Installers of small 10-inch wall cabinets bring network and mains cables in through an opening in the roof or floor. Left open, it lets in dust, and its steel edge chafes the cables. They need a cable-entry brush panel, about one rack unit high, that screws over the opening. Cables with their connectors fitted must push through it from either side, and the brush must close again behind them.

The panel is used indoors in dry rooms and should be dark, like the cabinet. It needs no watertight rating. The cabinet supplies its two screws. Raised beads run along both long sides of the opening, so the panel cannot lap over them.

The maker is a sheet-metal shop that builds and paints cabinets. Its paint oven runs at 180 to 200 °C, and its deburring tumbler takes nothing longer than 150 mm.

| Need | Target or limit |
|---|---|
| Volume | 10,000 a year |
| Cabinet opening | 137 × 46 mm |
| Screws | Two M4, 160 mm apart, on the opening's long centre line |
| Room on the cabinet's skin | 190 × 46 mm |
| Depth behind the skin, brush at rest | 10 mm at most |
| Connectors to pass | RJ45 plug, 11.7 × 6.6 mm; C13 mains connector, 32 × 24 mm |
| Force to pass either one | 10 N at most, both ways; brush returns by itself |
| Gap in the cable entry, no cables, seen from the front | 1 mm at most |
| Hand leaning on the panel | 100 N, spread over it, no lasting bend |
| Snagged cable pulling on the brush | 50 N, brush stays seated |
| Snagged cable pulling sideways on the entry's edge | 50 N, no lasting bend |
| Mass without screws | 80 g at most, to share the cabinet's accessory bag |
| Replacement | From outside, with one screwdriver |

The designer's answer:

## What the opening and the connectors dictate

The panel can rest on the cabinet's skin only at its two ends, because the beads keep it off the long sides. It is therefore a bridge 137 mm long with a large hole in it, and two narrow borders carry everything.

Three loads matter: a hand pressing inward with 100 N, a cable pulling the brush with 50 N, and a cable pulling sideways on the entry's edge with 50 N.

The mains connector sets the height of the entry. It passes with its 24 mm side across the panel, and the bent bristles need room beside it. Any stiffening has to drop into the 46 mm opening, so I make the panel 45 mm high.

"Upper" below means the long side that carries the brush.

## One row of bristles or two

| Choice | Option | Result |
|---|---|---|
| Closing the entry | **One row, rooted along the upper border** | Bent by 80°, its middle lifts 25 mm, against the connector's 24 mm |
| | Two rows meeting in the middle | Needs two 8 mm borders, which leaves 29 mm. The middle of each row lifts about 11.5 mm, 23 mm together: 2 mm less than one row, and under the connector's 24 mm |
| | Slit rubber sheet | A slit held apart by a cable stays open beside it |
| Holding the brush | **Pocket folded from the panel's own edge** | One blank, which also stiffens the upper border |
| | Separate channel, riveted or welded on | A second piece with its own tool and a joining step |
| | Edge crimped onto the brush | The brush would have to go through the oven, or the crimp would crack the paint |

The single row bends about a line 0.5 mm below the entry's upper edge, which leaves 30.4 mm of free length. At 80° the row's middle tips rise 30.4 × (1 − cos 80°) = 25 mm. That settles a window 31 mm high, with 8 mm of border above for the pocket and 6 mm below.

The window is 130 mm long. The filaments cover 133 mm, so they overlap each end by 1.5 mm.

## Making narrow borders stiff

Half the hand's load falls on the lower border. Spread along 137 mm, 50 N gives 50 × 137 / 8 = 856 N·mm. A flat strip 6 mm wide and 1 mm thick has a modulus of 1 mm³, so it would see 856 MPa and fold up.

I turn its edge back into a flange, 9 mm deep overall. The angle section has a modulus of about 13 mm³, which brings the stress down to 66 MPa. Mild steel of this grade typically yields at about 200 MPa, but only 140 MPa may be counted on in design.

A cable pulling sideways at mid-span gives 50 × 130 / 8 = 813 N·mm, with the border's ends held by the ears. The modulus at the window's edge is 6.8 mm³, counting the skew bending of an angle, so the stress is about 120 MPa. A pull a third of the way along is worse: 50 × 130 × 4 / 27 = 963 N·mm at the nearer end, or 142 MPa.

Sheet of 1 mm gives a frame of about 49 g. With 1.5 mm sheet the frame alone would reach about 73 g, and the brush would take the panel past 80 g.

## A pocket the brush cannot fall out of

The brush is a stock strip brush. Its steel backing is 4.9 mm wide and 5.2 mm high, and its edges turn in by 30° towards the mouth. The panel's upper edge is folded into a web, a lip and a toe that follows this 30° slope.

- The pocket is 5.6 mm wide inside, so the backing still has about 0.5 mm of play after painting.
- Its mouth is 4.4 mm, narrower than the backing. The brush goes in endways and cannot be pulled straight out.
- The toe ends 0.6 mm above the window's upper edge, so pocket and backing are hidden from the front.

If the toe alone takes the 50 N pull, its slope pushes the lip outward with 50 / 136 / tan 30° = 0.64 N per mm of length. The stress in the folds is about 30 MPa, or about 120 MPa if only a quarter of the length carries the load.

A bead of epoxy along the web stops rattle and endways sliding. At 3 mm wide it sees 50 / (136 × 3) = 0.12 MPa.

## Bristles that return from both sides

The filaments are black nylon, 0.2 mm thick. I estimate 0.5 to 4 N for a network plug and about 5 N for the mains connector. Filaments of 0.3 mm, packed as densely, would be 2.25 times as stiff as a row and take the mains connector to about 11 N.

The tips are trimmed flush with the window's painted lower edge. A bent bristle reaches less far down than a straight one, so it swings back past the edge. Tips that lapped over the border could stay hooked on its front after a cable is drawn out.

## Ears and screw holes

The panel is 170 mm long, which puts 5 mm beyond each screw centre. The holes are punched at 5.2 mm and finish at about 5 mm, leaving clearance round the M4 screws. The folds are 136 mm long and enter the 137 mm opening.

A notch 2 mm wide and 1.5 mm deep separates each fold from the ear. Its depth equals sheet thickness plus inside bend radius, so its round end just reaches the end of the bend, which helps to keep the ear flat.

## Pieces and how they are made

| Piece | Material | Process | What it asks of the shape |
|---|---|---|---|
| Frame | DC01 steel, 1 mm, black powder coat | Progressive die; pocket folded over a mandrel; coated last | Window 4.5 mm or more from the bends, window corners R0.5 so the punch does not chip, pocket open at both ends |
| Strip brush: backing and bristles | Black galvanised steel, nylon 6 | Bought, cut to 136 mm, ends pinched | Stock backing; about 1,400 m a year |
| Bond | Epoxy | Bead laid by hand | Room at the web |

At 10,000 a year a die can cut the outline, holes and window and wipe both edges down. The pocket's narrow mouth shuts out a press-brake punch, so lip and toe are folded over a mandrel that is drawn out endways.

The screw pitch alone makes the frame too long for the tumbler, so burrs are brushed off by hand. They lie on the rear, away from the hand.

The oven would soften the nylon, so the brush goes in after painting.

## Order of assembly

1. Lay epoxy along the web of the painted pocket.
2. Slide the brush in from one end until it is flush at both.
3. Cure face up, with a pad holding the bristles level.
4. Trim the tips, using the window's lower border as the guide. The brush is bought about 39 mm high and ends at 37.4 mm.
5. Comb out loose filaments, check against a light and pass a test plug both ways.

## Check against the brief

| Target | Verdict |
|---|---|
| 10,000 a year | Process chosen for it; not costed |
| Opening 137 × 46 mm | Met: 136.2 × 45.2 mm enters, painted |
| Two M4 screws, 160 mm apart | Met |
| Room 190 × 46 mm | Met: 170.2 × 45.2 mm, painted |
| Depth 10 mm | Met: 8 mm behind the skin |
| Connectors pass | RJ45 plug: met on size. Mains connector: to be tested. At 80° the row's middle lifts 25 mm, but its layers fan out and the trailing one, 4° behind, lifts only 23 mm, so it must bend further; the connector fits only one way round |
| 10 N, brush returns | To be tested; estimate 5 N or less |
| Gap 1 mm | Met: tips flush, ends overlapped by 1.5 mm |
| No chafing of cables | Not shown: the bristles press them onto a painted 1 mm steel edge, which must be rounded or get a plastic edging that still lets the connectors by; neither is in the model yet |
| Hand, 100 N spread | Met by calculation: 66 MPa |
| Brush pull, 50 N | Met by calculation for the pocket; the bond and the filaments' hold in the bought backing are to be tested |
| Edge pull, 50 N | Missed by calculation: 120 MPa, perhaps 135 at the border's ends, but at least 142 with the pull a third of the way along, against 140 MPa. The frame needs a steel with a higher guaranteed yield; the roots of the window's corners may yield locally |
| Mass 80 g | Met: about 70 g |
| Replacement | Met: two screws, then it lifts straight off |

Weak spots still open, to be put to the buyer:

- A thumb pressing 100 N on the middle of the lower border alone gives 100 × 137 / 4 / 13 = about 260 MPa and bends it for good.
- About 0.4 mm stays open along each long side of the panel, with small openings at the notches. The ears have no gasket.
- At each end of the row, filaments lie behind the face and bend only rearward. Connectors are better drawn out away from the window's ends.
- Cables must be drawn out before the panel comes off, and a worn brush means a new panel.
- There is no earth stud. Where bonding is required, toothed washers must go under the screws; they aren't in the model yet.
- The bristles steady the cables but are no strain relief.

design.py (build123d, millimetres) builds the pieces and their assembly, and ends with product, the parts list, where each made piece names the folder of its shop programs. Its other words: bodies: what moves as one, the first standing still; joins: how the copies of a body hold; joints: a tree, each at 0 in the pose drawn; flexible: thin and springy; order: each copy with the way it comes from, and how far; show: about six seconds of the product at work; stands: false if it is held, hung or bolted down; mounted: what a wall, door or bench holds; flexes: a piece that bends as the hinge; yearly: how many are made in a year; spec: the ratings, loads, sizes and flows of such a product; tools: tool points with their payload.

FILE: design.py
"""Cable-entry brush panel for a 10-inch wall cabinet: a folded steel frame with a strip brush slid in and bonded."""
from math import cos, radians, sin, tan

from build123d import *


# Frame; its origin is the middle of the front face
LENGTH, HEIGHT, CORNER_R = 170, 45, 4
SHEET = 1
BEND_R = 0.5  # inside radius
WINDOW_L, WINDOW_H, LOWER_BORDER = 130, 31, 6
WINDOW_R = 0.5  # a punch with sharp corners chips
HOLE_D, HOLE_PITCH = 5.2, 160  # the cabinet maker's own pattern; 5 once coated, for two ISO metric M4 screws
FLANGE_L, FLANGE_DEPTH, FLANGE_R = 136, 9, 2
RELIEF_W, RELIEF_DEPTH = 2, 1.5
TOE, LIP_R = 2.6, 1  # the end of the pocket's lip, which hooks under the backing, and its corners
PLAY, BOND = 0.5, 0.2  # room for coat and epoxy round the backing: at face and web, and at lip and toe

# Strip brush, bought cut to length; the origin of its pieces lies in the middle of the backing's mouth
BACKING_W, BACKING_H, BACKING_R = 4.9, 5.2, 1.5  # stock strip brush backing of size 4
KNEE, CRIMP = 2, 30  # the backing's edges turn in this far above its mouth, by this angle
PINCH = 1.5  # each end is pinched shut on the core wire, past the last filament
TIP_GAP = 0.1  # once fitted, the tips are trimmed flush with the window's coated edge: they pass it both ways
TUFTS = 17
LOCK_W, LOCK_T, LOCK_GAP, LOCKS = 1.1, 0.45, 0.02, 7
LAYERS, LAYER_PITCH, FAN = 3, 0.4, 3  # the layers lean apart by FAN degrees each
ROOT_T, ROOT_H = 1.5, 1  # the filaments leave the mouth as a packed band
PIVOT = 1.8  # bristles curve round the window's upper edge or the toe, as if hinged this far below the mouth
PARTING = 80  # degrees that a mains plug bends the bristles
PULL = 50  # newtons of a cable on the brush or the window's edge

WINDOW_Z = LOWER_BORDER + (WINDOW_H - HEIGHT) / 2
TUFT_W = (FLANGE_L - 2 * PINCH) / TUFTS
MOUTH_Y, MOUTH_Z = SHEET + PLAY + BACKING_W / 2, HEIGHT / 2 - SHEET - PLAY - BACKING_H
TRIM = MOUTH_Z + HEIGHT / 2 - LOWER_BORDER - TIP_GAP

# Middle line (y, z) of the folded section: flange, face, web, lip and toe
WEB_Z = (HEIGHT - SHEET) / 2
LIP_Y = MOUTH_Y + BACKING_W / 2 + BOND + SHEET / 2
KNEE_Z = MOUTH_Z + KNEE - (BOND + SHEET / 2) * tan(radians(CRIMP / 2))
FOLDS = [(FLANGE_DEPTH, -WEB_Z), (SHEET / 2, -WEB_Z), (SHEET / 2, WEB_Z), (LIP_Y, WEB_Z), (LIP_Y, KNEE_Z),
         (LIP_Y - TOE * sin(radians(CRIMP)), KNEE_Z - TOE * cos(radians(CRIMP)))]


def make_frame():
    with BuildPart() as frame:
        # Face, with the stiffening flange below and the brush pocket above
        with BuildSketch(Plane.YZ):
            with BuildLine():
                FilletPolyline(*FOLDS, radius=BEND_R + SHEET / 2)
            trace(line_width=SHEET)
        extrude(amount=FLANGE_L / 2, both=True)
        for end, radius in (FOLDS[0], FLANGE_R), (FOLDS[-1], LIP_R):
            fillet([frame.edges().sort_by_distance((x, *end))[0] for x in (-FLANGE_L / 2, FLANGE_L / 2)], radius)
        # Ears, with bend reliefs and screw holes
        with BuildSketch(Plane.XZ):
            RectangleRounded(LENGTH, HEIGHT, CORNER_R)
            Rectangle(FLANGE_L, HEIGHT, mode=Mode.SUBTRACT)
            with GridLocations(FLANGE_L + RELIEF_W, HEIGHT, 2, 2):
                SlotOverall(2 * RELIEF_DEPTH, RELIEF_W, rotation=90, mode=Mode.SUBTRACT)
            with GridLocations(HOLE_PITCH, 0, 2, 1):
                Circle(HOLE_D / 2, mode=Mode.SUBTRACT)
        extrude(amount=-SHEET)
        # Cable window
        with BuildSketch(Plane.XZ):
            with Locations((0, WINDOW_Z)):
                RectangleRounded(WINDOW_L, WINDOW_H, WINDOW_R)
        extrude(amount=-SHEET, mode=Mode.SUBTRACT)
    return frame.part


def make_backing():
    with BuildPart() as backing:
        # A channel crimped shut; the core wire and the fold of the filaments lie inside it
        with BuildSketch(Plane.YZ) as section:
            with Locations((0, KNEE)):
                Rectangle(BACKING_W, BACKING_H - KNEE, align=(Align.CENTER, Align.MIN))
                Trapezoid(BACKING_W, KNEE, 90 - CRIMP, rotation=180, align=(Align.CENTER, Align.MIN))
            fillet(section.vertices().group_by(Axis.Y)[-1], BACKING_R)
        extrude(amount=FLANGE_L / 2, both=True)
        # Pinched ends, which also lead it into the pocket
        with BuildSketch() as plan:
            Rectangle(FLANGE_L, BACKING_W)
            chamfer(plan.vertices(), PINCH)
        extrude(amount=BACKING_H, mode=Mode.INTERSECT)
    return backing.part


def make_bristles():
    with BuildPart() as tuft:
        Box(TUFT_W, ROOT_T, ROOT_H, align=(Align.CENTER, Align.CENTER, Align.MAX))
        # The free lengths: each layer covers the gaps of the one before it
        for layer in range(LAYERS):
            back = layer - (LAYERS - 1) / 2
            with BuildSketch():
                with Locations((0, back * LAYER_PITCH)):
                    with GridLocations((TUFT_W - LOCK_W - LOCK_GAP) / (LOCKS - 1), 0, LOCKS - layer % 2, 1):
                        Ellipse(LOCK_W / 2, LOCK_T / 2)
            extrude(amount=TRIM, dir=(0, tan(radians(back * FAN)), -1))
    return tuft.part


if __name__ == "__main__":
    panel = Location((0, 0, HEIGHT / 2))
    brush = panel * Location((0, MOUTH_Y, MOUTH_Z))
    tuft = make_bristles()
    assembly = Compound(children=[
        panel * make_frame(),  # Frame-1
        brush * make_backing(),  # Backing-1
        *[brush * place * tuft for place in GridLocations(TUFT_W, 0, TUFTS, 1)],  # Bristles
    ])

BRUSH = f"strip brush, black steel backing {BACKING_W} x {BACKING_H}, black nylon 0.2, cut to {FLANGE_L}, ends pinched"
BRISTLES = [f"Bristles-{n + 1}" for n in range(TUFTS)]
LEFT, MIDDLE, RIGHT = (f"bend {TUFTS // 2 + n}" for n in range(3))  # the tufts in a plug's way

product = {
    "name": "Cable-entry brush panel for a 10-inch wall cabinet",
    "yearly": 10000,
    "pieces": {
        "Frame": {"folder": "frame", "material": "steel DC01", "finish": "#3c3c3c paint"},  # powder coat
        "Backing": {"bought": BRUSH, "material": "galvanised steel DX51D", "finish": "black paint", "grams": 14},
        "Bristles": {"bought": BRUSH, "material": "PA6", "finish": "#383838 plastic", "flexible": True},
    },
    "bodies": {"panel": ["Frame-1"], **{copy.lower(): [copy] for copy in BRISTLES}},
    # The toe keeps the backing in the pocket; a bead of epoxy along the web keeps it from sliding or rattling
    "joins": [["Frame-1", "Backing-1", "glue"]],
    # The two end tufts lie partly behind the face, and so bend only rearward
    "joints": [{"name": f"bend {n + 1}", "type": "hinge", "on": "panel", "moves": copy.lower(), "flexes": copy,
                "at": [0, MOUTH_Y, HEIGHT / 2 + MOUTH_Z - PIVOT], "axis": [1, 0, 0],
                "range": [-PARTING if 0 < n < TUFTS - 1 else 0, PARTING]} for n, copy in enumerate(BRISTLES)],
    "order": [
        {"group": "brush", "steps": [{"put": ["Backing-1"]}, *[{"put": [copy], "from": [0, 0, -1], "travel": HEIGHT} for copy in BRISTLES]]},
        {"put": ["Frame-1"]},
        {"put": ["@brush"], "from": [1, 0, 0], "travel": LENGTH},
    ],
    "show": [
        {"move": {LEFT: PARTING / 2, MIDDLE: PARTING, RIGHT: PARTING / 2}, "seconds": 1.5},
        {"move": {LEFT: 0, MIDDLE: PARTING / 2, RIGHT: 0}, "seconds": 1.5},
        {"move": {LEFT: -PARTING / 2, MIDDLE: -PARTING, RIGHT: -PARTING / 2}, "seconds": 2},
        {"move": {LEFT: 0, MIDDLE: 0, RIGHT: 0}, "seconds": 1},
    ],
    "stands": False,
    "mounted": ["Frame-1"],
    "spec": {
        "size": [LENGTH, FLANGE_DEPTH, HEIGHT],
        "grams": 70,
        "mates": [["Frame-1", f"holes {HOLE_PITCH}"]],  # two holes in the cabinet's skin; it fits no rack rail
        "swap": {"pull": [0, -1, 0], "grip": "Frame-1", "tools": True},  # after undoing the cabinet's two screws
        "loads": [{"on": "Backing-1", "newtons": PULL, "way": [0, 0, -1]},
                  {"on": "Backing-1", "newtons": PULL, "way": [1, 0, 0]},
                  {"on": "Frame-1", "newtons": PULL, "way": [0, 0, -1], "at": [0, SHEET / 2, LOWER_BORDER]}],
    },
}
